Subject: XY linear stage for our bench cells

Hello,

We build dispensing, pick-and-place and inspection cells, and need an XY linear stage: two crossed horizontal axes that carry a tool to any point of a field at least 500 mm square. We would take about 200 a year. It is a premium part of the machine. Price matters, but accuracy and uptime come first.

The tool weighs up to 20 kg, centred on a flat mounting face that stands clear of everything around it. Either axis must make a 200 mm move in half a second, once a second, on three shifts. It must return to a taught point within ±0.025 mm, with the axes square within 0.1 mm over 300 mm. Our present stages develop play as their drives wear, and we don't want that again.

Everything, moving parts included, must stay within 1250 x 1250 mm, and the tool face at most 250 mm above the bed. Our hoist takes 100 kg, and we lift with M10 eye bolts to DIN 580. Nothing may slide about in transit.

Small screws get dropped on these stages, so they must be closed to IP30. Greasing must not mean opening them. If a drive fails and pushes at full thrust, the stage must catch the carriage itself, with nothing coming off. We accept checking the alignment afterwards.

Our beds are flat, with M8 threads every 100 mm lengthwise, in rows that we drill to your drawing. Some customers use toe clamps instead. The 230 V servo drives are ours. Their cables end in M12 connectors to IEC 61076-2, S-coded for power and A-coded 12-pin for feedback, and must plug into something that stands still.

Regards,
Cell engineering

## Design

**What half a second asks for**

A 200 mm move in 0.5 s, half speeding up and half braking, needs 4 x 0.2 / 0.5² = 3.2 m/s² and peaks at 0.8 m/s. The lower axis has the hard job, since it carries the upper one. I estimate 50 kg riding on its carriage, plus the 20 kg tool: 70 x 3.2 = 224 N, before friction. Moving half the time, that is about 160 N r.m.s.

A ball screw of 20 mm lead would turn at 2400 rpm, which it can do, but its nut wears, and that is the customer's complaint. A belt puts a spring between the motor and 70 kg. I choose an iron-core linear motor on each axis: 315 N continuous, 680 N peak, no contact. Its price is magnet pull, which I put at 1.3 kN, across a 0.8 mm gap that the guides must hold. A magnetic encoder with 5 µm steps suits a ±25 µm target and doesn't mind dust.

**Stack or gantry**

A gantry would support the upper axis at both ends, but needs a second lower axis. Its frame alone weighs about 35 kg and takes the stage from 83 kg to nearly 120, over the hoist's limit. So I stack: the lower base is 250 mm wide, and the upper one, which has to be accelerated, 200 mm. It lies across the two wings of the lower carriage on four M8 screws. A 6 mm dowel is the pivot for squaring. The 9 mm holes let the base turn nearly 0.5 mm over 300 mm before the screws are tightened.

The price is overhang. At the end of its stroke the tool stands 330 mm from the lower axis's centre line. In normal running that still leaves each lower block well under 2 kN: standing, it bears 0.5 kN of magnet pull and weight and 0.3 kN of tipping.

**Catching a runaway**

I give each axis 560 mm of stroke and 10 mm more each way. A drive pushing 601 N over 580 mm and a further 24 mm of crush puts in 601 x 0.604 = 363 J. Two die springs of 438 N/mm at each end, 102 mm free and held at 96, absorb 438 x (30² – 6²) = 378 J.

Hydraulic absorbers would not throw the carriage back, but they give way under a slow push. The springs' preload, 2 x 6 x 438 = 5.3 kN, makes a stop that the motor cannot move. The carriage can therefore home against it, and I need no switch.

The end force is 2 x 30 x 438 = 26 kN, and it sizes the structure. Coming from the upper axis, it reaches the lower guides sideways, 6.6 kN a block, and tips them with about 10 kN a block. Added up, with nearly 1 kN of standing load, that is about 18 kN. I take size 20 rails with blocks rated 17.8 kN, which leaves nothing in hand for such a crash. A crash of the lower axis with the tool at the far end of the upper stroke is worse. Tool and upper carriage, about 27 of the 70 kg, then pull with 26 x 27 / 70 = 10 kN at 330 mm from the centre line. That twists the lower guides with 10 x 0.33 / (4 x 0.07) = 12 kN a block sideways, and with the tipping on top it goes past the rating.

The length follows: 580 travel + 220 saddle + 2 x 120 bumpers = 1040 mm between caps. Rails of 846 mm still carry the blocks at full crush.

**Closing a moving slot**

A slot on top would catch every dropped screw, so the roof stays whole and the carriage's wings leave through an 18 mm slot in each side. Bellows that close to a sixth of their open length need 116 mm at each end. In a crash the carriage comes within 96 mm of the cap and would crush them, and their folds would catch the dropped screws.

Instead a 0.15 mm spring-steel strip, held by magnets along both edges, shuts each slot. An acetal slider on the wing lifts it 14.6 mm, lets it pass through a tunnel in the wing and lays it back. Bent to 75 mm radius it strains by 0.075 / 75 = 0.1%, about 193 MPa, and springs flat. A sprung hook at each end keeps it taut. Two rollers on the carriage catch a rib under the roof if someone leans on it.

**Cables under a height limit**

Coil and encoder leads rise through the wing into a junction box, and chain cables go on from there. The upper axis's cables come down through a second chain beside the lower axis, so all four M12 plugs sit on one fixed panel.

The chains bend at 44 mm radius. That is 8.8 diameters for the 5 mm feedback cable but only 6.4 for the 6.9 mm power cable. The usual 7.5 would need 52 mm, raising each axis by 16 and the stack to 257 mm. I keep 44 and specify a power cable made for 5 diameters.

**Making 200 a year**

Bases, covers, carriages and trays are long constant sections, so they are 6063-T6 extrusions. At about 200 m a year for each base section, a die pays. The sections carry the T-slots, screw bosses and magnet rebates. Bases and carriages get 1.5 mm of stock on the faces that are milled afterwards. Covers are 0.6 mm shorter than the base, so the caps seat on the base.

Casting dies don't pay at this number. End caps are milled from 6061-T6 plate, as are seal guides and chain brackets. Bumper posts, cups and rollers are turned, sliders are milled from acetal, and boxes, panel, locks, strips and hooks are laser-cut. Rails, motors, encoders, die springs, chains, clamps, plugs and fasteners are bought.

**Putting it together**

Rails, magnet track and tape go on the lower base. The complete carriage slides on from the rails' end, so that the rails bear the magnets' pull. Side covers slide along their bead; then come the caps with their bumpers and hooks, the roof, the strips, the tray and the junction box. The upper base is squared about its dowel, screwed down and built up likewise. Chains and cables come last. The lower ones close from below and from the side, so they can be changed with the upper axis in place.

**Check against the brief**

- Field: met, 560 x 560 mm.
- Tool of 20 kg: met by calculation, 0.8 kN standing on a lower block rated 17.8 kN, with 250 N allowed for its weight of 196 N. The face has four M6 threads on 138 x 234 mm and stands 1 mm above the seal guides beside it, 2 mm above the junction box and 5 mm above the chain.
- Move time: met on thrust, 224 N plus friction against a 601 N limit, and 160 N r.m.s. against 315 N continuous. Settling is to be tested.
- Return within ±0.025 mm: to be tested. The upper axis's overhang is the risk, and its sag must be calculated. The encoder has no index, so after each power-up the stop must repeat as closely; if it doesn't, an index is needed.
- Squareness: adjustable with the upper roof off, to be tested.
- No play from drive wear: met. Chains, cables, strips and sliders remain wear parts.
- Three shifts: life not shown. At 86,400 moves a day, that of the guides and wear parts has to be worked out before release.
- Envelope: met, about 1103 x 1104 mm with the lower chains' loops at the end of travel, and 225 mm high.
- Mass: met as drawn, 83 kg calculated against 100. The lifting brackets and longer bumpers must fit into the 17 kg left.
- Lifting: M10 ports in the lower caps take the eyes. They sit 67 mm up, below the stack's centre of mass, so steadiness on the hoist is to be tested. Removable brackets, bolted to these ports, must hold the eyes above that centre; their height and strength have to be worked out. A lock on each axis holds its carriage.
- IP30: to be tested. The strips' holes are 2.4 mm against the 2.5 mm probe.
- Greasing: met, through ports in the caps, with a needle nozzle of about 150 mm and the carriage at that end.
- Runaway: missed at the motor's own 680 N, which would bring 411 J and bottom the springs. With the drive limited to 601 N it isn't surely met either: only 15 J are to spare, and springs 10% under their nominal rate, a usual tolerance, would absorb just 341 J. The blow lands 72.5 mm up and the cap's two M12 bolts sit at 25 mm, so prying puts about 39 kN on each. Grade 8.8 has a proof load of about 49 kN. Under 39 kN bare heads would press on the aluminium with about 350 MPa and could sink in, so all eight bolts have washers 24 mm wide, which bring that down to about 130 MPa. The lower guide blocks are loaded past their rating if the lower axis crashes with the tool at the far end of the upper one. The four M8 screws between the axes grip with only about 9 kN of friction, so a crash can shift the upper base. The 6 mm dowel meets the other 17 kN before the screws do, at 600 MPa of shear, and would fail; squareness must be checked afterwards. The springs are undamped and throw the carriage back. On the upper axis the stop is hard on the tool: 26 kN on about 27 kg is nearly 100 g, or 19 kN on its four M6 screws. All this needs a crash test. The bumpers must become longer, softer and damped, yet stay preloaded beyond the motor's thrust for homing, and be sized for the full 680 N with the softest springs allowed, at an end force that the guides, the cap bolts, the joint between the axes and the tool's screws can bear. That force and the length have to be worked out, and will cost a longer base or some of the 60 mm of stroke beyond the 500 asked. Neither these bumpers nor the lifting brackets are in the model below yet, and both hold up its release.
- Bed: met on fit with toe clamps, which grip a 5 mm ledge from outside. How many it takes to hold a crash's 26 kN is still to be calculated. For M8 screws straight through the base there are 22 holes of 9 mm at 100 pitch, in rows 218 mm apart, but they lie under the lower roof, and the upper axis lies over that. Whoever uses them had best bolt the lower axis down before the upper one goes on. To spare the customer that, our drawing puts the M8 rows 20 mm outside the base, 290 mm apart, where the screws hold toe clamps. The lower tray has four notches for these, the first 100 mm from the base's end. At 130 mm pitch most would miss the threads, so they follow at 100, clear of the tray's screws and the stowed lock.
- Plugs: met, all four stand still.
- Cost: not costed; we still owe the buyer a price.

Two things the user must know: the stage homes after every power-up, and without power the carriages move freely. The moving upper axis needs the cell's guard.

design.py (build123d, millimetres) builds the pieces and their assembly, and ends with product, the parts list, where each made piece names the folder of its shop programs. Its other words: bodies: what moves as one, the first standing still; joins: how the copies of a body hold; joints: a tree, each at 0 in the pose drawn; stops: copies that meet at the end of a range; springs: their two ends; order: each copy with the way it comes from, and how far; show: about six seconds of the product at work; stands: false if it is held, hung or bolted down; mounted: what a wall, door or bench holds; bends: pressed aside as the other moves; carries: the load of its use; yearly: how many are made in a year; spec: the ratings, loads, sizes and flows of such a product; harnesses: wires and cables with their ends, holds and runs, cut to length. Part 1 of 2:

FILE: design.py
"""XY stage of two enclosed linear-motor axes. Pieces of an axis lie along x, the cable side toward +y, the base's sole at z = 0."""
import math
from types import SimpleNamespace

from build123d import *


LENGTH = 1040  # of a base, between the end caps
COVER_L = LENGTH - 0.6
STROKE, OVERTRAVEL = 560, 10
REACH = STROKE / 2 + OVERTRAVEL
PARKED = 60
PITCH = {3: 0.5, 4: 0.7, 5: 0.8, 6: 1, 8: 1.25, 10: 1.5, 12: 1.75}  # ISO 261 coarse
CLEAR = {3: 3.4, 4: 4.5, 5: 5.5, 8: 9, 12: 13.5}  # ISO 273 medium

# Threads and reamed holes as (size, depth)
RAIL_TAP, TRACK_TAP, BOLT_TAP, TRAY_TAP, COVER_TAP = (5, 12.5), (5, 9), (12, 24), (4, 11.5), (4, 11)
EARTH_TAP, POST_TAP, STEM_TAP, SEAL_TAP, NIPPLE_TAP, GALLERY_TAP = (5, 11), (10, 14.5), (8, 20), (4, 9), (6, 8), (5, 7.5)
GUIDE_TAP, WING_TAP, AXLE_TAP, STACK_TAP, PAYLOAD_TAP = (4, 9.5), (4, 7.5), (4, 9), (8, 17), (6, 12)
DOWEL_SLIP, DOWEL_PRESS, PILOT = (6.02, 12), (5.97, 12), (5, 8)

# Base
TOE_Z, GROOVE_Z, GROOVE_DEEP = 5, 12, 6  # ledge for toe clamps
FLANGE_Z, TRACK_Z, SEAT_Z, SHOULDER = 20, 32, 42, 3
RIB_IN, RIB_OUT, BOLT_WALL = 23, 10, 12
BASE_WALL, BEAD_IN, BEAD_Z = 5, 5, 24
SLOT_MOUTH, SLOT_LIP, SLOT_FLOOR, SLOT_WIDE = 8.2, 4.5, 12.25, 20  # T-slots of profile series I8
MOUNT_INSET, MOUNT_PITCH, MOUNT_COUNT = 16, 100, 11
BOLT_Z, TRAY_SCREW_Z = 25, 8.5
WING_ROW, DOWEL_Y, Y_SHIFT = 150, 36, 50  # where the upper base sits on the lower carriage

# Guides (profile rail 20, square block 20), motor and encoder
RAIL_L, RAIL_W, RAIL_H, RAIL_WAIST, RAIL_PITCH = 846, 20, 17.5, 14.6, 60
BLOCK_X, BLOCK_L, BLOCK_STEEL, BLOCK_W, BLOCK_H, BLOCK_GAP, BLOCK_HOLES = 70, 77.5, 50.5, 44, 30, 4.6, (36, 32)
TRACK_L, TRACK_W, TRACK_PLATE, TRACK_H, TRACK_HOLES, POLE = 864, 80, 4.5, 8.2, (48, 72), 12
COIL_L, COIL_W, COIL_PITCH, AIR_GAP = 195, 77, 50, 0.8
TAPE_L, TAPE_W, TAPE_T, TAPE_INSET = 660, 10, 1.5, 18
READER_X, READER_L, READER_W, READER_GAP, READER_HOLES = -14, 30, 12, 0.5, 18
NIPPLE_Z, NIPPLE_L, FEED_X, FEED_D, RING_ROOM = 24, 6.5, 32, 3, (7.4, 1.2)  # grease ports in the end and the top of a block

# Covers and strip seals
SIDE_TOP, SIDE_T, SIDE_LINES, SIDE_SCREW = 70, 2.5, (24.5, 38, 51.5), (4.5, 57)
COVER_EDGE, COVER_RIM, COVER_TOP, COVER_T, COVER_SLOPE, COVER_R, COVER_SCREW = 88, 93.5, 107, 3, 27, 40, (12, 95)
MAGNET_W, MAGNET_T = 4, 1.5
STRIP_W, STRIP_T = 22, 0.15
STRIP_LIFT, STRIP_KNEES, STRIP_R = 14.6, (112, 170), 75  # its way round a wing, from the carriage's middle
STRIP_HOLE, STRIP_PITCH, STRIP_HOLES = 2.4, 62, 16  # too small for the 2.5 probe of IP30
STRIP_END, STRIP_EYE = 1.2, (1.2, 4.5)  # each end stops short of the cap and may float by 1 on its hook
HOOK_T, HOOK_W, HOOK_R, HOOK_SCREW, HOOK_KNEE, HOOK_OUT, HOOK_RAKE, HOOK_SET, TOOTH = 0.4, 14, 2, 28, 15, 4.5, 10, 7, (2, 4)
SLIDER_GAP, SLIDER_TOP, LENS_TIP, SHOE, SHOE_X, FOOT_T, SLIDER_SCREW = 1, 91, 160, (11, 5, 2), 172.5, 3.5, (80, 7)
SLOT_Z, EYE_X = (SIDE_TOP + COVER_EDGE) / 2, (LENGTH + HOOK_T - STRIP_EYE[0]) / 2 - HOOK_OUT
STRIP_SLOPE = STRIP_LIFT / (STRIP_KNEES[1] - STRIP_KNEES[0])

# End caps
CAP_T, CAP_THIN, CAP_CREASE, CAP_TOP, CAP_SHOULDER, CAP_SLOPE, CAP_EDGE, CAP_R = 28, 15, 28, 109, 98, 30, 2, 4
CAP_PROUD, CAP_LIFT, CAP_STEP, CAP_SLOT, SCREW_SEAT, SCREW_ROOM = 1, 1, 4, 11, 11, 8
PORT_D, PORT_SINK, EARTH_D, EARTH_Z, EARTH_SEAT = 15, 2, 11, 35, 26
CAP_LEAN = math.degrees(math.atan((CAP_T - CAP_THIN) / (CAP_TOP - CAP_CREASE)))
CAP_FRONT = Location((0, CAP_CREASE, CAP_T), (-CAP_LEAN, 0, 0))

# Bumpers: die springs for hole 63 and rod 38, 102 long when free; a pair holds 5.3 kN before it gives and takes 378 J,
# which is more than the drive's peak of 601 N puts in over the whole travel
POST_Y, POST_Z, POST_D, POST_STUD, RELIEF_D, RELIEF_W, STEM_D, TOMMY_D = 35, 72.5, 38, 12, 7.8, 2.5, 16, 6
SPRING_L, SPRING_OD, SPRING_ID, CRUSH = 96, 60.5, 39.9, 24
CUP_D, CUP_FLANGE, CUP_BORE, CUP_ROOM, CUP_DEEP, SPIGOT = 48, 5, STEM_D + 0.2, 25, 36, 36

# Carriage; sizes across are counted from the side covers' face
SADDLE_Z, SADDLE_TOP, SADDLE_HALF, NOSE = SEAT_Z + BLOCK_H, 86, 110, 180
WEB_IN, WEB_OUT, TUNNEL_OUT, TUNNEL_Z, SKIRT_Z, SHELF_Z, BAND_Z, BAND_SHORT = 2, 12, 19.5, 91.5, 64, 101.5, 99, 10
PAD_HALF, PAYLOAD_X, PILOT_X, HEAD_SINK = 100, 69, 60, 3
ROLLER_X, ROLLER_D, ROLLER_W, ROLLER_GAP, AXLE_D, AXLE_L, AXLE_SCREW = 80, 20, 8, 0.8, 5, 30, (6.5, 12)
AXLE_Z, WINDOW, AXLE_BED = SADDLE_TOP - AXLE_D / 2, (ROLLER_D + 5, ROLLER_W + 1), (AXLE_L + 4, AXLE_D + 0.1)
DUCT_X, DUCT_Z, OUTLET_D, RISER_Y, RISER_Z = (29, 38), 96.5, 6.5, (3.5, 14), 100  # the leads' way over the strip
GUTTER_Y, GUTTER_W, GUTTER_Z, GUTTER_R, TIE_IN = 30, 19, 82, 4.5, 21
FIXTURE_IN = 4.5  # holes by which the saddle is bolted down while its underside is milled
GALLERY_Z, GALLERY_D, GALLERY_STEP = 79, 4.2, 30  # stepped grease ways in the upper saddle
TENON_L, TENON_W, TENON_T, TENON_Y, TENON_SCREWS, MORTISE = 24, 14, 10, 28, (-18, -7), (35, 21, 6.5)
NOSE_SCREW, NOSE_GRIP, NOSE_ROOM = (17, 105), 22, 7.5
PIN_AT, PIN_D, PIN_L, PIN_DEEP = (7, 96.5), 3, 12, 7  # keeps an upper guide from turning

# Junction box, chains and trays; sizes across are counted from the wing's outer face, those of the trays from the side covers' face
SHEET, BEND_R = 2, 2
BOX_X, BOX_W, BOX_FLOOR, BOX_TOP, HOOD_X, HOOD_TOP = (10, 152), 52, 58, 92, (44, 62), 110
BOX_SCREWS, BRACKET_SCREWS, WING_SCREW_Z, LID_SCREWS = (80, 102), (-30, 0), 103, ((74, 43), (140, 11))
LID_Y, SPACER_L, STANDOFF_D = (4.4, BOX_W - SHEET - 0.3), BOX_TOP - BOX_FLOOR - 2 * SHEET, 7.1
LEAD_WINDOW, KEY_HOLE, BOX_EARTHS, STUD_D, LUG_T = 11, 10, ((44, 18), (44, 32)), 4, 0.8
WALL_EARTH, STRAP_AT = (120, 72), (-176, 84)  # an earth strap runs from the lower box to the upper base's sole
BRACKET_X, SHELF_X, BRACKET_WALL, BRACKET_T, TONGUE = -40, -14, 4, 10, 9
CHAIN_W, CHAIN_H, CHAIN_R, CHAIN_PITCH, CHAIN_END, CHAIN_SCREW, CHAIN_PLATE = 46, 16, 44, 20, 9, 15, 2.5
LANE_Y, LANE_PITCH, CABLE_Y, CABLE_D = 28, 48, 7, {-1: 6.9, 1: 5}  # the power cable lies inboard of the feedback cable
CLAMP_L, CLAMP_W, CLAMP_WIDE, CLAMP_H, CLAMP_SINK, CLAMP_X = 12, 24, 42, CHAIN_H, 5.5, 18
TRAY_T, TRAY_W, ROOT_W, ROOT_Z, APRON_X, RETURN_Y = 3, 150, 6, 13, -105, 82
PANEL_H, PANEL_FOOT, PANEL_STUD_X, PLUG_Z, PLUG_PITCH, PLUG_HOLE = 32, 24, -15, 19, 25, 12.3
FLAP_X, FLAP_IN = 2, 4.2  # a flap shuts the box under the chain bracket
TOE_CLAMPS, TOE_ROOM, TRAY_CORNER = range(-420, -100, 100), (30, 40), (25, 70)  # notches and the cropped corner of the lower tray
LOCK_T, LOCK_PITCH, LOCK_EDGE, LOCK_TONGUE = 3, 40, 4.5, 12
LOW_RUN = TRAY_T + CHAIN_H / 2
HIGH_RUN = LOW_RUN + 2 * CHAIN_R
BRACKET_Z = HIGH_RUN - CHAIN_H / 2
FLAP_TOP = BRACKET_Z - BRACKET_T - 1

X = SimpleNamespace(
    name="X", half=125, rail=83, bolt_y=73, bolt_room=26, bolt_seat=13.5, bolt_l=35, ports=((-83, 67), (83, 67)), earth=-113,
    wing=110, wing_in=WEB_IN, wing_out=42, band=0, wing_top=109, face=113, nose_r=(28, 6),
    at=-PARKED, chains=2, links=32, loop=-388, anchor=-175, tray=(-520, 0), tray_screws=[-470, -280, -75], lock=-140, bond=[-60])
Y = SimpleNamespace(
    name="Y", half=100, rail=66, bolt_y=63, bolt_room=35, bolt_seat=17.5, bolt_l=40, ports=((0, 84),), earth=90,
    wing=140, wing_in=11, wing_out=22, band=1, wing_top=111, face=112, nose_r=(10, 3),
    at=PARKED, chains=1, links=23, loop=-146, anchor=9, tray=(-340, 95), tray_screws=[*range(-320, 0, 100)], lock=80, bond=[])
X.place = Location()
Y.place = Location((X.at, Y_SHIFT, X.face), (0, 0, -90))
SIDES = (-1, 1)
LOW, TOP = (Align.CENTER, Align.CENTER, Align.MIN), (Align.CENTER, Align.CENTER, Align.MAX)


def grid(dx, dy, nx, ny, x=0, y=0):
    return [(x + (i - (nx - 1) / 2) * dx, y + (j - (ny - 1) / 2) * dy) for i in range(nx) for j in range(ny)]


for f in (X, Y):  # the hole patterns of each axis
    f.side = f.half + f.wing_out + f.band
    f.floor, f.ledge, f.seat = f.bolt_y - BOLT_WALL, f.rail - RIB_IN, f.rail + BLOCK_W / 2 + 1
    f.lead_ways = [(GUTTER_Y, f.half + RISER_Y[1], GUTTER_Z), (f.half + RISER_Y[0], f.half + RISER_Y[1], RISER_Z)]
    f.lock_screws = [f.lock, f.lock - LOCK_PITCH]
    f.groove_holes = f.tray_screws + f.lock_screws + f.bond
    f.lanes = [LANE_Y + k * LANE_PITCH for k in range(f.chains)]
    f.rail_holes = grid(RAIL_PITCH, 2 * f.rail, RAIL_L // RAIL_PITCH, 2)
    f.track_holes = grid(*TRACK_HOLES, TRACK_L // TRACK_HOLES[0], 2)
    f.blocks = grid(2 * BLOCK_X, 2 * f.rail, 2, 2)
    f.block_holes = [p for x, y in f.blocks for p in grid(*BLOCK_HOLES, 2, 2, x, y)]
    f.coil_holes = grid(COIL_PITCH, COIL_PITCH, 4, 2)
    f.reader_holes = grid(READER_HOLES, 0, 2, 1, READER_X, f.rail - TAPE_INSET)
    f.tie_holes = grid(7.8, 0, 3, 1, sum(DUCT_X) / 2, f.half - TIE_IN)
    f.axle_holes = grid(2 * (ROLLER_X - AXLE_SCREW[0]), 2 * AXLE_SCREW[1], 2, 2)
    f.cover_screws = [(s * (f.half - COVER_SCREW[0]), COVER_SCREW[1]) for s in SIDES]
    f.side_screws = [(s * (f.half - SIDE_SCREW[0]), SIDE_SCREW[1]) for s in SIDES]
    f.hook_holes = [(s * (f.half - HOOK_SCREW), SLOT_Z) for s in SIDES]
    f.fixture_holes = grid(2 * BLOCK_X, 2 * (f.half - FIXTURE_IN), 2, 2)
    f.slider_holes = grid(2 * SLIDER_SCREW[0], 2 * (f.half + SLIDER_SCREW[1]), 2, 2)
POSTS = grid(2 * POST_Y, 0, 2, 1, 0, POST_Z)
LOCK_HOLES, LOCK_SLOT = [(0, 0), (-LOCK_PITCH, 0), (0, LOCK_PITCH)], (LOCK_TONGUE + 2, LOCK_T + 2)
SHOES = grid(2 * SHOE_X, 0, 2, 1, 0, SLIDER_GAP + SHOE[1] / 2)
FEED_HOLES = grid(2 * (BLOCK_X + FEED_X), 2 * Y.rail, 2, 2)
STACK_HOLES = grid(2 * (Y.half - MOUNT_INSET), 2 * WING_ROW, 2, 2)
STACK_DOWEL, BASE_DOWEL = (DOWEL_Y, WING_ROW), (Y_SHIFT - WING_ROW, DOWEL_Y)  # the pivot about which the axes are set square
X.mount_holes = grid(MOUNT_PITCH, 2 * (X.half - MOUNT_INSET), MOUNT_COUNT, 2)
Y.mount_holes = [(Y_SHIFT - y, x) for x, y in STACK_HOLES]
TENON_HOLES = [p for x in TENON_SCREWS for p in grid(2 * (X.wing + x), 2 * (X.half + TENON_Y), 2, 2)]
MORTISES = grid(2 * (X.wing - TENON_L - 1) + MORTISE[0], 2 * (X.half + TENON_Y), 2, 2)
PAYLOAD_HOLES = grid(2 * PAYLOAD_X, 2 * (Y.half + NOSE_SCREW[0]), 2, 2)
PAYLOAD_PILOTS = grid(2 * PILOT_X, 2 * (Y.half + NOSE_SCREW[0]), 2, 2)
CUP_L = LENGTH / 2 - REACH - SADDLE_HALF - SPRING_L
ROD_L, POST_L = SPRING_L - SPIGOT - CRUSH, SPRING_L + CUP_L - CUP_DEEP


def facing(at, normal):
    """A place on a face, its z pointing out of the face."""
    return Plane(at, z_dir=normal).location


def on_top(points, z):
    return [Pos(x, y, z) for x, y in points]


def beneath(points, z):
    return [Pos(x, y, z) * Rot(180, 0, 0) for x, y in points]


def on_ends(points, x):
    return [facing((s * x, y, z), (s, 0, 0)) for s in SIDES for y, z in points]


def drill_depth(d, deep):
    return deep + 2 * PITCH[d]


def tapped(places, d, deep):
    """Blind threads with their tap drill's run-on, as a solid to take away."""
    with BuildPart() as holes:
        with Locations(*places):
            Cylinder(d / 2, deep, align=TOP)
            Cylinder((d - PITCH[d]) / 2, drill_depth(d, deep), align=TOP)
    return holes.part


def rounded(points):
    """A face from corners (x, y) or (x, y, radius)."""
    with BuildSketch() as shape:
        with BuildLine():
            Polyline([p[:2] for p in points], close=True)
        make_face()
        for x, y, r in [p for p in points if len(p) == 3]:
            fillet(shape.vertices().sort_by_distance((x, y, 0))[0], r)
    return shape.sketch


def both_halves(points):
    return points + [(-p[0], *p[1:]) for p in reversed(points)]


# ---- the fixed frame of an axis

def base_section(f, stock=0):
    """stock: what the extrusion carries on the sole and the seats."""
    w, r, b, mouth, wide = f.half, f.rail, f.bolt_y, SLOT_MOUTH / 2, SLOT_WIDE / 2
    slot = [(-mouth, -stock), (-mouth, SLOT_LIP), (-wide, SLOT_LIP), (-wide, SLOT_LIP + 2), (-mouth, SLOT_FLOOR)]
    half = [(b + y, z) for y, z in both_halves(slot)] + [
        (w, -stock), (w, TOE_Z), (w - GROOVE_DEEP, TOE_Z), (w - GROOVE_DEEP, GROOVE_Z), (w - SIDE_T - 0.3, GROOVE_Z),
        (w - SIDE_T - 0.3, BEAD_Z), (w - BEAD_IN, BEAD_Z), (w - BEAD_IN, FLANGE_Z), (r + RIB_OUT, FLANGE_Z),
        (r + RIB_OUT, SEAT_Z + stock), (f.floor, SEAT_Z + stock), (f.floor, TRACK_Z + stock)]
    web = TRACK_HOLES[1] / 2
    rooms = [(-web + BASE_WALL, web - BASE_WALL), (web + BASE_WALL, b - wide - 3)]
    with BuildSketch() as section:
        add(rounded(both_halves(half)))
        with Locations((-r + RAIL_W / 2 - stock, SEAT_Z)):  # datum shoulder of the front rail
            Rectangle(r - f.floor - RAIL_W / 2 + stock, SHOULDER, align=Align.MIN)
        with Locations((f.ledge, TRACK_Z)):  # ledge for the encoder tape
            Rectangle(TAPE_W, SEAT_Z - TRACK_Z + stock, align=Align.MIN)
        for y0, y1 in rooms:
            with Locations(*{(s * (y0 + y1) / 2, BASE_WALL) for s in SIDES}):
                RectangleRounded(y1 - y0, TRACK_Z - 2 * BASE_WALL - 2, 3, align=(Align.CENTER, Align.MIN), mode=Mode.SUBTRACT)
    return section.sketch


def in_groove(xs, y):
    return [facing((x, y, TRAY_SCREW_Z), (0, 1, 0)) for x in xs]


def make_base(f):
    with BuildPart() as base:
        extrude(Plane.YZ * base_section(f), LENGTH / 2, dir=(1, 0, 0), both=True)
        add(tapped(on_top(f.rail_holes, SEAT_Z), *RAIL_TAP), mode=Mode.SUBTRACT)  # rail bed 20
        add(tapped(on_top(f.track_holes, TRACK_Z), *TRACK_TAP), mode=Mode.SUBTRACT)
        add(tapped(on_ends([(s * f.bolt_y, BOLT_Z) for s in SIDES], LENGTH / 2), *BOLT_TAP), mode=Mode.SUBTRACT)
        add(tapped(in_groove(f.groove_holes, f.half - GROOVE_DEEP), *TRAY_TAP), mode=Mode.SUBTRACT)
        with Locations(*on_top(f.mount_holes, FLANGE_Z)):
            Hole(CLEAR[8] / 2)
        if f is Y:
            with Locations(BASE_DOWEL):
                Cylinder(DOWEL_SLIP[0] / 2, DOWEL_SLIP[1], align=LOW, mode=Mode.SUBTRACT)
            add(tapped(beneath([STRAP_AT], 0), *GUIDE_TAP), mode=Mode.SUBTRACT)
    return base.part


def side_section():
    """The outer face lies on y = 0."""
    boss, z, hook = 2 * SIDE_SCREW[0], SIDE_SCREW[1], BEAD_Z + 0.3
    with BuildSketch() as section:
        add(rounded([
            (0, GROOVE_Z), (0, SIDE_TOP - MAGNET_W), (-MAGNET_T, SIDE_TOP - MAGNET_W), (-MAGNET_T, SIDE_TOP), (-4, SIDE_TOP),
            (-4, z + 6), (-boss, z + 4, 2), (-boss, z - 4, 2), (-SIDE_T, z - 6, 2), (-SIDE_T, hook + 2), (-BEAD_IN - 2.3, hook + 2, 1),
            (-BEAD_IN - 2.3, FLANGE_Z), (-BEAD_IN - 0.3, FLANGE_Z), (-BEAD_IN - 0.3, hook), (-SIDE_T, hook), (-SIDE_T, GROOVE_Z)]))
        with Locations(*[(0, line) for line in SIDE_LINES]):
            Rectangle(0.9, 0.9, rotation=45, mode=Mode.SUBTRACT)
    return section.sketch


def make_side_cover():
    with BuildPart() as cover:
        extrude(Plane.YZ * side_section(), COVER_L / 2, dir=(1, 0, 0), both=True)
        add(tapped(on_ends([(-SIDE_SCREW[0], SIDE_SCREW[1])], COVER_L / 2), *COVER_TAP), mode=Mode.SUBTRACT)
    return cover.part


def cover_section(f):
    w, under, track = f.half, COVER_TOP - COVER_T, AXLE_Z + ROLLER_D / 2 + ROLLER_GAP
    rebate = COVER_EDGE + MAGNET_W
    return rounded(both_halves([
        (w - COVER_SLOPE, COVER_TOP, COVER_R), (w, COVER_RIM), (w, rebate), (w - MAGNET_T, rebate), (w - MAGNET_T, COVER_EDGE),
        (w - 4.5, COVER_EDGE), (w - 4.5, rebate - 1, 1), (w - 16, rebate - 1, 2), (w - 16, COVER_SCREW[1] + 3, 2),
        (w - COVER_SLOPE - 1, under, COVER_R - COVER_T), (3, under, 2), (3, track)]))


def make_top_cover(f):
    with BuildPart() as cover:
        extrude(Plane.YZ * cover_section(f), COVER_L / 2, dir=(1, 0, 0), both=True)
        add(tapped(on_ends(f.cover_screws, COVER_L / 2), *COVER_TAP), mode=Mode.SUBTRACT)
    return cover.part


def cap_outline(f):
    w = f.half + CAP_PROUD
    return both_halves([(w - CAP_STEP, CAP_LIFT), (w - CAP_STEP, GROOVE_Z - CAP_STEP, 7), (w, GROOVE_Z, 4), (w, CAP_SHOULDER, CAP_R), (f.half - CAP_SLOPE, CAP_TOP, CAP_R)])


def up_front(points):
    """Places on the leaning front, measured from the crease."""
    return [(x, (z - CAP_CREASE) / math.cos(math.radians(CAP_LEAN)), *r) for x, z, *r in points]


def cap_front(f):
    """The leaning front inside its chamfer."""
    w, top, shoulder = f.half + CAP_PROUD - CAP_EDGE, CAP_TOP - CAP_EDGE, CAP_SHOULDER - 0.7 * CAP_EDGE
    return both_halves(up_front([(w, -CAP_CREASE), (w, shoulder, CAP_R - 1), (f.half - CAP_SLOPE, top, CAP_R - 1)]))


def make_end_cap(f):
    """It lies on its inner face: x across the axis, y upward."""
    bolts = [(s * f.bolt_y, BOLT_Z) for s in SIDES]
    with BuildPart() as cap:
        extrude(rounded(cap_outline(f)), CAP_T, dir=(0, 0, 1))
        with BuildSketch(CAP_FRONT):
            add(rounded(cap_front(f)))
        extrude(amount=-1.5 * CAP_T, taper=-45, mode=Mode.INTERSECT)
        with Locations(*on_top(bolts, CAP_T)):
            CounterBoreHole(CLEAR[12] / 2, f.bolt_room / 2, CAP_T - f.bolt_seat)
        with BuildSketch():  # windows to the T-slots
            with Locations(*[(x, 0) for x, _ in bolts]):
                SlotOverall(2 * SLOT_FLOOR + 4, CAP_SLOT, rotation=90)
        extrude(amount=CAP_T, mode=Mode.SUBTRACT)
        with BuildSketch(Plane.XY.offset(SCREW_SEAT)):  # room for the cover screws' heads, open at the sides
            with Locations(*f.cover_screws):
                Circle(SCREW_ROOM / 2)
            with Locations(*[(x + math.copysign(SCREW_ROOM / 2, x), y) for x, y in f.side_screws]):
                SlotCenterToCenter(SCREW_ROOM, SCREW_ROOM)
        extrude(amount=CAP_T, mode=Mode.SUBTRACT)
        with Locations(*on_top(f.cover_screws + f.side_screws, SCREW_SEAT)):
            Hole(CLEAR[4] / 2)
        with Locations(CAP_FRONT), Locations(*up_front(f.ports)):  # M10 ports for a grease gun's needle; a lifting eye's collar lies flat on the front
            CounterBoreHole(5, PORT_D / 2, PORT_SINK)
        with Locations((f.earth, EARTH_Z, EARTH_SEAT)):
            Cylinder(EARTH_D / 2, CAP_T, align=LOW, mode=Mode.SUBTRACT)
        add(tapped([Pos(f.earth, EARTH_Z, EARTH_SEAT)], *EARTH_TAP), mode=Mode.SUBTRACT)
        add(tapped(beneath(POSTS, 0), *POST_TAP), mode=Mode.SUBTRACT)
        add(tapped(beneath(f.hook_holes, 0), *SEAL_TAP), mode=Mode.SUBTRACT)
    return cap.part


def make_stop_post():
    with BuildPart() as post:
        Cylinder(POST_D / 2, ROD_L, align=LOW)
        Cylinder(STEM_D / 2, POST_L, align=LOW)
        Cylinder(POST_TAP[0] / 2, POST_STUD, align=TOP)
        chamfer(post.edges().filter_by(GeomType.CIRCLE).sort_by(Axis.Z)[0], 1)
        with Locations((0, 0, -RELIEF_W / 2)):  # thread relief
            Cylinder(POST_TAP[0] / 2, RELIEF_W, mode=Mode.SUBTRACT)
            Cylinder(RELIEF_D / 2, RELIEF_W)
        add(tapped([Pos(0, 0, POST_L)], *STEM_TAP), mode=Mode.SUBTRACT)
        with Locations(Location((0, 0, ROD_L / 2), (90, 0, 0))):  # for a tommy bar
            Hole(TOMMY_D / 2)
    return post.part


def make_bumper_cup():
    """It slides on the post's stem, and the spring bears on it at z = 0."""
    with BuildPart() as cup:
        Cylinder(CUP_D / 2, CUP_FLANGE, align=LOW)
        Cylinder(POST_D / 2, CUP_L, align=LOW)
        Cylinder(POST_D / 2, SPIGOT, align=TOP)
        with Locations((0, 0, CUP_L)):
            CounterBoreHole(CUP_BORE / 2, CUP_ROOM / 2, CUP_DEEP)
    return cup.part


def strip_path():
    """The strip's middle, from end to end."""
    t, (near, far) = STRIP_T / 2, STRIP_KNEES
    corners = both_halves([(STRIP_END - LENGTH / 2, t), (-far, t), (-near, STRIP_LIFT + t)])
    with BuildLine() as path:
        FilletPolyline(corners[0], *[(x - PARKED, y) for x, y in corners[1:-1]], corners[-1], radius=STRIP_R)
    return path.wire()


def make_strip_seal():
    path = strip_path()
    spots = [(path.length / 2 + x) / path.length for x, _ in grid(STRIP_PITCH, 0, STRIP_HOLES, 1)]
    with BuildPart() as strip:
        with BuildSketch():
            trace(path, STRIP_T)
        extrude(amount=STRIP_W / 2, both=True)
        with Locations(*[facing(path @ k, (path % k).cross(Vector(0, 0, 1))) for k in spots]):
            Cylinder(STRIP_HOLE / 2, 2, mode=Mode.SUBTRACT)
        with GridLocations(2 * EYE_X, 0, 2, 1):  # eyes for the hooks
            Box(STRIP_EYE[0], 2, STRIP_EYE[1], mode=Mode.SUBTRACT)
    return strip.part


def hook_line():
    """The hook's middle: x from the covers' face outward, z from the cap's inner face."""
    t, rake, tip = HOOK_T / 2, math.tan(math.radians(HOOK_RAKE)), TOOTH[0] / 2
    knee = HOOK_OUT + HOOK_KNEE * rake
    return [(-HOOK_SCREW - 5.5, t), (t - knee - HOOK_KNEE, t), (-HOOK_KNEE, knee), (tip, HOOK_OUT - tip * rake)]


def make_seal_hook():
    """A leaf spring whose tooth pulls the strip taut with 6 N; the strip unhooks from outside."""
    with BuildPart() as hook:
        add(bent(hook_line(), -HOOK_W / 2, HOOK_W / 2, Plane.XZ, HOOK_T, HOOK_R))
        with Locations(*[(TOOTH[0] / 2, s * (HOOK_W + TOOTH[1]) / 2, HOOK_OUT) for s in SIDES]):
            Box(2 * TOOTH[0], HOOK_W, HOOK_OUT, mode=Mode.SUBTRACT)
        with Locations((-HOOK_SCREW, 0, HOOK_T)):
            Hole(CLEAR[4] / 2)
    return hook.part


def lock_outline():
    low, high, tip, short = -LOCK_EDGE, LOCK_TONGUE - LOCK_EDGE, SADDLE_Z - TRAY_SCREW_Z - 0.5, LOCK_PITCH + 6
    return [(-x, y, r) for x, y, r in [(low, low, 2), (tip, low, 1), (tip, high, 1), (tip - 10, high, 3), (high, short, 3), (low, short, 2)]]


def make_transit_lock():
    """It is drawn stowed. Screwed on with its long leg upright, it stands in the slider's slot and holds the carriage for lifting and shipping."""
    with BuildPart() as lock:
        extrude(rounded(lock_outline()), LOCK_T, dir=(0, 0, 1))
        with Locations(*on_top(LOCK_HOLES, LOCK_T)):
            Hole(CLEAR[4] / 2)
    return lock.part


# ---- the carriage

def carriage_section(f, stock=0):
    """stock: what the extrusion carries on the mounting faces."""
    wing = [(WEB_OUT, SADDLE_Z), (WEB_OUT, TUNNEL_Z), (TUNNEL_OUT, TUNNEL_Z), (TUNNEL_OUT, SKIRT_Z), (f.wing_out, SKIRT_Z)]
    if f.band:
        wing += [(f.wing_out, BAND_Z), (f.wing_out + f.band, BAND_Z)]
    wing += [(f.wing_out + f.band, f.face + stock), (f.wing_in, f.face + stock)]
    if f.wing_in > WEB_IN:
        wing += [(f.wing_in, SHELF_Z), (WEB_IN, SHELF_Z)]
    seat = [(f.seat, SADDLE_Z - stock), (f.seat, SADDLE_Z)] if stock else []
    return rounded(both_halves(seat + [(f.half + y, *rest) for y, *rest in wing + [(WEB_IN, SADDLE_TOP, 1)]]))


def gallery_mouths(deep=0):
    return [facing((s * (BLOCK_X + FEED_X), Y.half + Y.wing_out - deep, GALLERY_Z), (0, 1, 0)) for s in SIDES]


def saddle_nipples():
    return on_ends([(0, GALLERY_Z)], SADDLE_HALF)


def on_wing_ends(spot, out=0):
    return on_ends([(s * (Y.half + spot[0]), spot[1]) for s in SIDES], Y.wing + out)


def on_wing(xs, y):
    return [facing((x, y, WING_SCREW_Z), (0, 1, 0)) for x in xs]


def make_carriage(f):
    with BuildPart() as carriage:
        extrude(Plane.YZ * carriage_section(f), f.wing, dir=(1, 0, 0), both=True)
        with Locations(*on_top(f.block_holes, SADDLE_TOP)):  # table for square block 20
            CounterBoreHole(CLEAR[5] / 2, 5, HEAD_SINK)
        with Locations(*on_top(f.coil_holes + f.fixture_holes, SADDLE_TOP)):
            Hole(CLEAR[5] / 2)
        with Locations(*on_top(f.reader_holes + f.tie_holes, SADDLE_TOP)):
            Hole(CLEAR[3] / 2)
        with BuildSketch(Plane.XY.offset(SADDLE_Z)):  # windows for the cover rollers
            with GridLocations(2 * ROLLER_X, 0, 2, 1):
                SlotOverall(*WINDOW)
        extrude(amount=SADDLE_TOP - SADDLE_Z, mode=Mode.SUBTRACT)
        with BuildSketch(Plane.XY.offset(SADDLE_TOP)):  # beds for their axles
            with GridLocations(2 * ROLLER_X, 0, 2, 1):
                SlotOverall(*AXLE_BED, rotation=90)
        extrude(amount=-AXLE_D, mode=Mode.SUBTRACT)
        add(tapped(on_top(f.axle_holes, SADDLE_TOP), *AXLE_TAP), mode=Mode.SUBTRACT)
        for y0, y1, z in f.lead_ways:  # gutter and riser for the leads, the riser open until the slider covers it
            with BuildSketch(Plane.XY.offset(SADDLE_Z)):
                with Locations((sum(DUCT_X) / 2, (y0 + y1) / 2)):
                    RectangleRounded(GUTTER_W, y1 - y0, GUTTER_R)
            extrude(amount=z - SADDLE_Z, mode=Mode.SUBTRACT)
        with Locations(*[facing((x, f.side, DUCT_Z), (0, 1, 0)) for x in DUCT_X]):
            Cylinder(OUTLET_D / 2, f.side - f.half - sum(RISER_Y) / 2, align=TOP, mode=Mode.SUBTRACT)
        add(tapped(beneath(f.slider_holes, SADDLE_Z), *GUIDE_TAP), mode=Mode.SUBTRACT)
        add(tapped(on_wing(BOX_SCREWS + BRACKET_SCREWS, f.side), *WING_TAP), mode=Mode.SUBTRACT)
        if f is X:  # pads for the upper base
            with Locations(*[(s * f.wing, 0, f.wing_top) for s in SIDES]):
                Box(2 * (f.wing - PAD_HALF), 2 * f.side, f.face, align=LOW, mode=Mode.SUBTRACT)
            add(tapped(on_top(STACK_HOLES, f.face), *STACK_TAP), mode=Mode.SUBTRACT)
            with Locations((*STACK_DOWEL, f.face)):
                Hole(DOWEL_PRESS[0] / 2, DOWEL_PRESS[1])
            with BuildSketch(Plane.XY.offset(SKIRT_Z)):  # mortises for the seal guides
                with Locations(*MORTISES):
                    RectangleRounded(*MORTISE)
            extrude(amount=TENON_T, mode=Mode.SUBTRACT)
            add(tapped(beneath(TENON_HOLES, SKIRT_Z + TENON_T), *GUIDE_TAP), mode=Mode.SUBTRACT)
        else:  # the wings overhang the saddle and take the payload
            with Locations(*[(s * f.wing, 0, TUNNEL_Z) for s in SIDES]):
                Box(2 * (f.wing - SADDLE_HALF), 2 * (f.half + WEB_OUT), TUNNEL_Z, align=TOP, mode=Mode.SUBTRACT)
            add(tapped(on_top(PAYLOAD_HOLES, f.face), *PAYLOAD_TAP), mode=Mode.SUBTRACT)
            with Locations(*on_top(PAYLOAD_PILOTS, f.face)):
                Hole(PILOT[0] / 2, PILOT[1])
            add(tapped(on_wing_ends(NOSE_SCREW), *GUIDE_TAP), mode=Mode.SUBTRACT)
            with Locations(*on_wing_ends(PIN_AT)):
                Hole(PIN_D / 2, PIN_DEEP)
            with Locations(*gallery_mouths()):  # from a nipple in line with each cap's port to the two blocks of that end
                Cylinder(GALLERY_D / 2, f.half + f.wing_out + f.rail + FEED_D, align=TOP, mode=Mode.SUBTRACT)
                Cylinder(CLEAR[5] / 2, GALLERY_STEP, align=TOP, mode=Mode.SUBTRACT)
            with Locations(*on_top(FEED_HOLES, SADDLE_Z)):
                Cylinder(FEED_D / 2, GALLERY_Z - SADDLE_Z, align=LOW, mode=Mode.SUBTRACT)
            add(tapped(gallery_mouths(GALLERY_STEP), *GALLERY_TAP), mode=Mode.SUBTRACT)
            add(tapped(saddle_nipples(), *NIPPLE_TAP), mode=Mode.SUBTRACT)
    return carriage.part


def slider_lens():
    knee, out = STRIP_KNEES[0], STRIP_LIFT - 0.1
    return both_halves([(LENS_TIP, SLIDER_GAP), (LENS_TIP, out - (LENS_TIP - knee) * STRIP_SLOPE, 1), (knee, out, STRIP_R)])


def slider_pocket():
    r = 3.5
    return both_halves([(SADDLE_HALF + r, 0), (SADDLE_HALF + r, WEB_OUT, r)])


def make_strip_slider():
    """The one piece that the strip rubs on: its lens lifts the strip and fills the room behind it, and a shoe at each end lays it back on the magnets."""
    with BuildPart() as slider:
        with BuildSketch(Plane.XY.offset(SKIRT_Z)):
            add(rounded(slider_lens()))
            with Locations(*SHOES):
                RectangleRounded(*SHOE)
        extrude(amount=SLIDER_TOP - SKIRT_Z)
        with BuildSketch(Plane.XY.offset(SKIRT_Z)):  # a foot under the strip carries the shoes
            with Locations((0, SHOES[0][1])):
                RectangleRounded(2 * SHOE_X + SHOE[0], *SHOE[1:])
        extrude(amount=FOOT_T)
        extrude(Pos(0, 0, SADDLE_Z) * rounded(slider_pocket()), TUNNEL_Z - SADDLE_Z, dir=(0, 0, 1), mode=Mode.SUBTRACT)
        with Locations(*[(s * SLIDER_SCREW[0], SLIDER_SCREW[1], SADDLE_Z) for s in SIDES]):
            Hole(CLEAR[4] / 2)
        with BuildSketch(Plane.XY.offset(SKIRT_Z)):  # for the transit lock
            with Locations((0, ROOT_W + LOCK_T / 2)):
                SlotOverall(*LOCK_SLOT)
        extrude(amount=SADDLE_Z - SKIRT_Z, mode=Mode.SUBTRACT)
    return slider.part


def guide_plan(f, out):
    long = NOSE - f.wing
    return [(0, WEB_IN), (long, WEB_IN, f.nose_r[1]), (long, out, f.nose_r[0]), (0, out)]


def guide_band(f):
    long = NOSE - f.wing - BAND_SHORT
    return [(0, f.wing_in), (long, f.wing_in), (long, f.wing_out + f.band), (0, f.wing_out + f.band)]


def guide_tunnel(f):
    """Room for the strip and the slider's shoe."""
    knee, end, mouth = LENS_TIP - 8 - f.wing, NOSE - f.wing + 2, SLIDER_GAP + SHOE[1] + 0.5
    return [(-2, -20), (end, -20), (end, mouth), (knee, mouth, STRIP_R), (-2, mouth + (knee + 2) * STRIP_SLOPE)]


def guide_tenon():
    y0, y1 = TENON_Y - TENON_W / 2, TENON_Y + TENON_W / 2
    return [(0, y1 + 5), (0, y1, 3), (-TENON_L, y1, 3), (-TENON_L, y0, 3), (0, y0, 3), (0, y0 - 3.5)]


def make_seal_guide(f, hand):
    """The nose on a wing's end, which covers the lifted strip and backs the slider's shoe. hand: 1 right, -1 left."""
    with BuildPart() as guide:
        extrude(Pos(0, 0, SKIRT_Z) * rounded(guide_plan(f, f.wing_out)), f.wing_top - SKIRT_Z, dir=(0, 0, 1))
        extrude(Pos(0, 0, SKIRT_Z) * rounded(guide_tunnel(f)), TUNNEL_Z - SKIRT_Z, dir=(0, 0, 1), mode=Mode.SUBTRACT)
        if f is X:
            extrude(Pos(0, 0, SKIRT_Z) * rounded(guide_tenon() + [(1, TENON_Y)]), TENON_T, dir=(0, 0, 1))
            with Locations(*on_top([(x, TENON_Y) for x in TENON_SCREWS], SKIRT_Z + TENON_T)):
                Hole(CLEAR[4] / 2)
        else:
            extrude(Pos(0, 0, BAND_Z) * rounded(guide_band(f)), f.wing_top - BAND_Z, dir=(0, 0, 1))
            with Locations((0, 0, SHELF_Z)):
                Box(2 * NOSE, 2 * f.wing_in, f.wing_top, align=LOW, mode=Mode.SUBTRACT)
            with Locations(facing((NOSE - f.wing, *NOSE_SCREW), (1, 0, 0))):
                CounterBoreHole(CLEAR[4] / 2, NOSE_ROOM / 2, NOSE - f.wing - NOSE_GRIP)
            with Locations(facing((0, *PIN_AT), (-1, 0, 0))):
                Hole((PIN_D + 0.1) / 2, PIN_DEEP)
    return guide.part if hand > 0 else guide.part.mirror(Plane.XZ)


def make_cover_roller():
    with BuildPart() as roller:
        Cylinder(ROLLER_D / 2, ROLLER_W)
        chamfer(roller.edges().filter_by(GeomType.CIRCLE), 0.5)
        Hole((AXLE_D + 0.1) / 2)
    return roller.part


# ---- sheet metal

def bent(corners, start, end, plane=Plane.YZ, t=SHEET, r=BEND_R):
    """A strip of sheet whose middle runs through the corners, drawn from start to end along the plane's normal."""
    with BuildPart() as strip:
        with BuildSketch(plane.offset(start)):
            with BuildLine():
                FilletPolyline(corners, radius=r + t / 2)
            trace(line_width=t)
        extrude(amount=end - start, dir=plane.z_dir)
    return strip.part


def hood_line(inset):
    """The lid's side view, inset from its outer face."""
    lean = inset * math.tan(math.pi / 8)
    return [(BOX_X[0], HOOD_TOP - inset), (HOOD_X[0] - lean, HOOD_TOP - inset), (HOOD_X[1] - lean, BOX_TOP - inset), (BOX_X[1] - inset, BOX_TOP - inset)]


def box_studs():
    """Earth studs for the cable and the coil, and one outside for what the carriage carries."""
    return on_top(BOX_EARTHS, BOX_FLOOR) + [facing((WALL_EARTH[0], BOX_W - SHEET, WALL_EARTH[1]), (0, 1, 0))]


def box_ear():
    """The walls' rear edge, which reaches back beside the flap."""
    bend = SHEET + BEND_R
    return [(BOX_X[0], FLAP_TOP), (FLAP_X, FLAP_TOP), (FLAP_X, BOX_FLOOR + FLAP_IN), (FLAP_X + bend + 0.2, BOX_FLOOR + FLAP_IN)]


def make_junction_box():
    t, (x0, x1), back, ear = SHEET / 2, BOX_X, FLAP_X + SHEET / 2, box_ear()
    with BuildPart() as box:
        add(bent([(t, X.wing_top), (t, BOX_FLOOR + t), (BOX_W - t, BOX_FLOOR + t), (BOX_W - t, HOOD_TOP)], FLAP_X, x1))
        extrude(Plane.XZ * rounded([(0, HOOD_TOP), (x0, HOOD_TOP), *ear, (ear[-1][0], BOX_FLOOR), (0, BOX_FLOOR)]), BOX_W, dir=(0, 1, 0), mode=Mode.SUBTRACT)
        add(bent([(x0, BOX_FLOOR + t), (back, BOX_FLOOR + t), (back, FLAP_TOP)], FLAP_IN - BOX_W, -FLAP_IN, Plane.XZ))
        with BuildSketch(Plane.XZ.offset(-BOX_W)):  # the outer wall follows the lid
            Polygon(*hood_line(0)[1:], (x1, HOOD_TOP), align=None)
        extrude(amount=SHEET, dir=(0, -1, 0), mode=Mode.SUBTRACT)
        with BuildSketch(Plane.XZ):
            with Locations((sum(DUCT_X) / 2, DUCT_Z)):
                SlotCenterToCenter(DUCT_X[1] - DUCT_X[0], LEAD_WINDOW)
            with Locations(*[(x, WING_SCREW_Z) for x in BOX_SCREWS]):
                Circle(CLEAR[4] / 2)
        extrude(amount=-SHEET, mode=Mode.SUBTRACT)
        with Locations(*on_top(LID_SCREWS, BOX_FLOOR + SHEET)):
            Hole(CLEAR[4] / 2)
        with Locations((CLAMP_X, LANE_Y, BOX_FLOOR + SHEET)):  # a key reaches the cable clamp's screw through it
            Hole(KEY_HOLE / 2)
        with Locations(*box_studs()):
            Cylinder(STUD_D / 2, SHEET, align=LOW, mode=Mode.SUBTRACT)
    return box.part


def make_box_lid():
    with BuildPart() as lid:
        add(bent(hood_line(SHEET / 2) + [(BOX_X[1] - SHEET / 2, BOX_FLOOR + SHEET + BEND_R)], -LID_Y[1], -LID_Y[0], Plane.XZ))
        with Locations(*on_top(LID_SCREWS, BOX_TOP)):
            Hole(CLEAR[4] / 2)
    return lid.part


PLUGS = [X.side + LANE_Y + LANE_PITCH / 2 + y for _, y in grid(0, PLUG_PITCH, 1, 4)]
PANEL_Y = PLUGS[0] - 28, PLUGS[-1] + 13
PANEL_HOLES = [(PANEL_STUD_X, y + PLUG_PITCH / 2) for y in PLUGS[::2]]
PANEL_EARTH = PANEL_STUD_X, PLUGS[0] - 18


def make_plug_panel():
    t, z = SHEET / 2, TRAY_T + SHEET / 2
    with BuildPart() as panel:
        add(bent([(-PANEL_FOOT, z), (-t, z), (-t, PANEL_H)], -PANEL_Y[1], -PANEL_Y[0], Plane.XZ))
        with Locations(*[facing((0, y, PLUG_Z), (1, 0, 0)) for y in PLUGS]):
            Hole(PLUG_HOLE / 2, SHEET)
        with Locations(*on_top(PANEL_HOLES, z + t)):
            Hole(CLEAR[4] / 2)
        with Locations((*PANEL_EARTH, z + t)):
            Hole(STUD_D / 2)
    return panel.part


# ---- what carries the chains

def shelf_holes(f):
    """Screws of the chains' moving ends, and of their cable clamps."""
    return [(CHAIN_END - 15, y + s * CHAIN_SCREW) for y in f.lanes for s in SIDES], [(CLAMP_X, y) for y in f.lanes]


def bracket_plan(f):
    """The shelf, with a tongue for each clamp; it ends short of the chain's bend even when the bumpers are crushed."""
    tip, w, edge = CLAMP_X + TONGUE, CLAMP_W / 2, f.lanes[-1] + CHAIN_W / 2
    tongues = [p for y in f.lanes for p in ((CHAIN_END, y - w, 5.5), (tip, y - w), (tip, y + w), (CHAIN_END, y + w, 5.5))]
    return [(BRACKET_X, 0), (CHAIN_END, 0), *tongues, (CHAIN_END, edge), (SHELF_X, edge), (SHELF_X, BRACKET_WALL, 5.5), (BRACKET_X, BRACKET_WALL)]


def make_chain_bracket(f):
    chain, clamps = shelf_holes(f)
    with BuildPart() as bracket:
        extrude(Pos(0, 0, BRACKET_Z) * rounded(bracket_plan(f)), BRACKET_T, dir=(0, 0, -1))
        with Locations((BRACKET_X, 0, BRACKET_Z)):
            Box(CHAIN_END - BRACKET_X, BRACKET_WALL, X.wing_top - BRACKET_Z, align=Align.MIN)
        with Locations(*on_top(chain + clamps, BRACKET_Z)):
            Hole(CLEAR[4] / 2)
        with Locations(*on_wing(BRACKET_SCREWS, BRACKET_WALL)):
            CounterSinkHole(CLEAR[4] / 2, 4.5, counter_sink_angle=90)
    return bracket.part


def tray_holes(f):
    """Studs for the chains' fixed ends and the plug panel, and standoffs for the cable clamps."""
    studs = [(f.anchor - 15, f.side + y + s * CHAIN_SCREW) for y in f.lanes for s in SIDES] + PANEL_HOLES * (f is X)
    foot = f.anchor + CLAMP_X - CHAIN_END
    return studs, [(foot, f.side + y) for y in f.lanes] + [(x, f.side + LANE_Y + RETURN_Y) for x in (foot, APRON_X + CLAMP_L) if f is Y]


RELAY = Y_SHIFT - X.side - X.lanes[1], Y.side + LANE_Y  # a clamp under the upper tray, in line with the second lower chain


def tray_section(f):
    """Its tongue bears on the ledge and the bottom of the base's groove."""
    top = GROOVE_Z - 0.5
    return rounded([(f.half + y, *rest) for y, *rest in [
        (-GROOVE_DEEP, TOE_Z), (0.5, TOE_Z), (0.5, 0), (TRAY_W, 0, 1), (TRAY_W, TRAY_T, 1), (ROOT_W, TRAY_T, 1),
        (ROOT_W, ROOT_Z, 1), (0.5, ROOT_Z), (0.5, top), (-GROOVE_DEEP, top)]])


def tray_plan():
    """The upper tray keeps its full width only where the cables turn back."""
    (x0, x1), edge, apron = Y.tray, Y.side + LANE_Y + CHAIN_W / 2 + 8, Y.half + TRAY_W
    return [(x0, Y.half - GROOVE_DEEP), (x0, edge, 10), (APRON_X, edge, 10), (APRON_X, apron, 10), (x1, apron, 10), (x1, Y.half - GROOVE_DEEP)]


def toe_notch(x):
    half = [(TOE_ROOM[0] / 2, X.half - GROOVE_DEEP), (TOE_ROOM[0] / 2, X.half + TOE_ROOM[1], 9)]
    return [(x + dx, *rest) for dx, *rest in both_halves(half)]


def tray_corner():
    x, y = X.tray[0], X.half + TRAY_W
    return [(x, y - TRAY_CORNER[1]), (x + TRAY_CORNER[0], y), (x, y)]


def make_tray(f):
    (x0, x1), (studs, standoffs) = f.tray, tray_holes(f)
    with BuildPart() as tray:
        extrude(Plane.YZ.offset(x0) * tray_section(f), x1 - x0, dir=(1, 0, 0))
        if f is Y:
            extrude(rounded(tray_plan()), ROOT_Z, dir=(0, 0, 1), mode=Mode.INTERSECT)
        else:
            for cut in [tray_corner(), *map(toe_notch, TOE_CLAMPS)]:
                extrude(rounded(cut), ROOT_Z, dir=(0, 0, 1), mode=Mode.SUBTRACT)
        with Locations(*in_groove(f.groove_holes, f.half + ROOT_W)):
            Hole(CLEAR[4] / 2)
        with Locations(*on_top(studs, TRAY_T)):
            Hole(STUD_D / 2)
        with Locations(*on_top(standoffs + [RELAY] * (f is Y), TRAY_T)):
            Hole(STANDOFF_D / 2)
    return tray.part


# ---- bought parts

def make_screw(d, length, head, high, key, edge):
    with BuildPart() as screw:
        Cylinder(head / 2, high, align=LOW)
        chamfer(screw.edges().sort_by(Axis.Z)[-1], edge)
        Cylinder(d / 2, length, align=TOP)
        with BuildSketch(Plane.XY.offset(high)):
            RegularPolygon(key / 2, 6, major_radius=False)
        extrude(amount=-0.55 * high, mode=Mode.SUBTRACT)
    return screw.part


def make_cap_screw(d, length):  # ISO 4762
    head, key = {3: (5.5, 2.5), 4: (7, 3), 5: (8.5, 4), 8: (13, 6), 12: (18, 10)}[d]
    return make_screw(d, length, head, d, key, d / 10)


def make_button_screw(d, length):  # ISO 7380
    head, key = {4: (7.6, 2.5), 5: (9.5, 3)}[d]
    return make_screw(d, length, head, 0.55 * d, key, 0.4 * d)


def make_sunk_screw(length):  # ISO 10642 M4
    with BuildPart() as screw:
        Cone(2, 4.48, 2.48, align=TOP)
        Cylinder(2, length, align=TOP)
        with BuildSketch():
            RegularPolygon(1.25, 6, major_radius=False)
        extrude(amount=-1.5, mode=Mode.SUBTRACT)
    return screw.part


def make_gallery_plug():  # ISO 4026 M5
    with BuildPart() as plug:
        Cylinder(2.5, 6, align=TOP)
        with BuildSketch():
            RegularPolygon(1.25, 6, major_radius=False)
        extrude(amount=-2.3, mode=Mode.SUBTRACT)
    return plug.part


def make_grease_nipple():  # DIN 3405 A, M6
    """Its funnel centres a needle nozzle."""
    with BuildPart() as nipple:
        with BuildSketch():
            RegularPolygon(3.5, 6, major_radius=False)
        extrude(amount=3)
        Cylinder(3, NIPPLE_L, align=TOP)
        with Locations((0, 0, 3)):
            CounterSinkHole(1, 3, counter_sink_angle=120)
    return nipple.part


def make_feed_ring():  # O-ring 4 x 1.5
    with BuildPart() as ring:
        Torus(2.75, 0.75)
    return ring.part


def make_hole_plug():
    r = KEY_HOLE / 2
    with BuildPart() as plug:
        with BuildSketch(Plane.XZ):
            Polygon((0, 0), (r - 1.1, 0), (r - 1.1, -9), (r - 0.5, -9), (r + 0.3, -3.8), (r, -SHEET), (r, 0), (6.5, 0), (6.5, 1.5), (0, 1.5), align=None)
        revolve(axis=Axis.Z)
        with Locations((0, 0, -0.8)), PolarLocations(r, 4):
            Box(r, 1.4, 9, align=TOP, mode=Mode.SUBTRACT)
    return plug.part


def make_ring(bore, outside, high):
    with BuildPart() as ring:
        Cylinder(outside / 2, high, align=LOW)
        if bore:
            Hole(bore / 2)
    return ring.part


def make_bar(length, wide, high):
    with BuildPart() as bar:
        Box(length, wide, high, align=LOW)
    return bar.part


def make_nut(d, flats, high, collar=0):
    """collar: what a nylon insert adds to the height."""
    with BuildPart() as nut:
        with BuildSketch():
            RegularPolygon(flats / 2, 6, major_radius=False)
        extrude(amount=high)
        Cylinder(0.45 * flats, high + collar, align=LOW)
        Hole(d / 2)
    return nut.part


def rail_section(play):
    w, n, h = RAIL_W / 2 + play, RAIL_WAIST / 2 + play, RAIL_H
    return Plane.YZ * rounded(both_halves([(w, -play), (w, 0.45 * h), (n, 0.58 * h), (n, 0.68 * h), (w, 0.8 * h), (w, 0.95 * h + play), (w - 0.05 * h, h + play)]))


def make_rail():  # rail 20
    with BuildPart() as rail:
        extrude(rail_section(0), RAIL_L / 2, both=True)
        with Locations(*on_top(grid(RAIL_PITCH, 0, RAIL_L // RAIL_PITCH, 1), RAIL_H)):
            CounterBoreHole(3, 4.75, 8.5)
    return rail.part


def make_block(f):  # square block 20
    with BuildPart() as block:
        with Locations((0, 0, BLOCK_GAP)):
            Box(BLOCK_STEEL, BLOCK_W, BLOCK_H - BLOCK_GAP, align=LOW)
            Box(BLOCK_L, BLOCK_W - 1.5, BLOCK_H - BLOCK_GAP - 0.3, align=LOW)  # ball returns and wipers
        extrude(rail_section(0.04), BLOCK_L, both=True, mode=Mode.SUBTRACT)
        if f is X:  # greased from its end
            with Locations(facing((BLOCK_L / 2, 0, NIPPLE_Z), (1, 0, 0))):
                Hole(NIPPLE_TAP[0] / 2, NIPPLE_TAP[1])
        else:  # greased from the saddle
            with Locations((FEED_X, 0, BLOCK_H)):
                CounterBoreHole(FEED_D / 2, RING_ROOM[0] / 2, RING_ROOM[1], BLOCK_H - RAIL_H)
        with Locations(*on_top(grid(*BLOCK_HOLES, 2, 2), BLOCK_H)):
            Hole(2.5, 6)
    return block.part

def make_magnet_track():
    with BuildPart() as track:
        Box(TRACK_L, TRACK_W, TRACK_PLATE, align=LOW)
        with Locations(*X.track_holes):
            Hole(CLEAR[5] / 2)
        with Locations(*on_top(grid(POLE, 0, TRACK_L // POLE, 1), TRACK_PLATE)):
            Box(0.75 * POLE, TRACK_W - 20, TRACK_H - TRACK_PLATE, align=LOW)
    return track.part


def make_motor_coil():
    with BuildPart() as coil:
        Box(COIL_L, COIL_W, SADDLE_Z - TRACK_Z - TRACK_H - AIR_GAP, align=TOP)
        chamfer(coil.edges().filter_by(Axis.Z), 2)
        with Locations(*X.coil_holes):
            Hole(2.5, 7.5)
    return coil.part


def make_readhead():
    with BuildPart() as head:
        Box(READER_L, READER_W, SADDLE_Z - SEAT_Z - TAPE_T - READER_GAP, align=TOP)
        chamfer(head.edges().filter_by(Axis.Z), 1)
        with GridLocations(READER_HOLES, 0, 2, 1):
            Hole(1.5, 8)
    return head.part


def make_bumper_spring():
    coils = 7
    with BuildPart() as spring:
        Cylinder(SPRING_OD / 2, SPRING_L, align=LOW)
        Hole(SPRING_ID / 2)
        with BuildSketch(Plane.XZ):
            with Locations(*[(SPRING_OD / 2, SPRING_L * k / coils) for k in range(1, coils)]):
                Rectangle(0.3 * (SPRING_OD - SPRING_ID), 0.35 * SPRING_L / coils)
        revolve(axis=Axis.Z, mode=Mode.SUBTRACT)
    return spring.part


def make_guide_pin():  # ISO 8752
    with BuildPart() as pin:
        Cylinder(PIN_D / 2, PIN_L, align=TOP)
        chamfer(pin.edges().filter_by(GeomType.CIRCLE), 0.6, 0.3)
        Hole(PIN_D / 2 - 0.6)
        with Locations((0, -PIN_D / 2)):
            Box(0.36, PIN_D, PIN_L, align=TOP, mode=Mode.SUBTRACT)
    return pin.part


def make_lead_bush():
    with BuildPart() as bush:
        Cylinder(4.4, 1, align=LOW)
        Cylinder(OUTLET_D / 2, 6, align=TOP)
        Hole(2.65)
    return bush.part


def make_clamp_half(wide):
    """Two of them, shut on each other, squeeze each cable by 0.3. The pocket takes a nut or a screw's head."""
    with BuildPart() as half:
        Box(CLAMP_L, wide, CLAMP_H / 2, align=LOW)
        Hole(CLEAR[4] / 2)
        with BuildSketch():
            RegularPolygon(3.6, 6, major_radius=False)
        extrude(amount=CLAMP_SINK, mode=Mode.SUBTRACT)
        for s, d in CABLE_D.items():
            with Locations(facing((0, s * CABLE_Y, CLAMP_H / 2), (1, 0, 0))):
                Hole((d - 0.3) / 2)
    return half.part
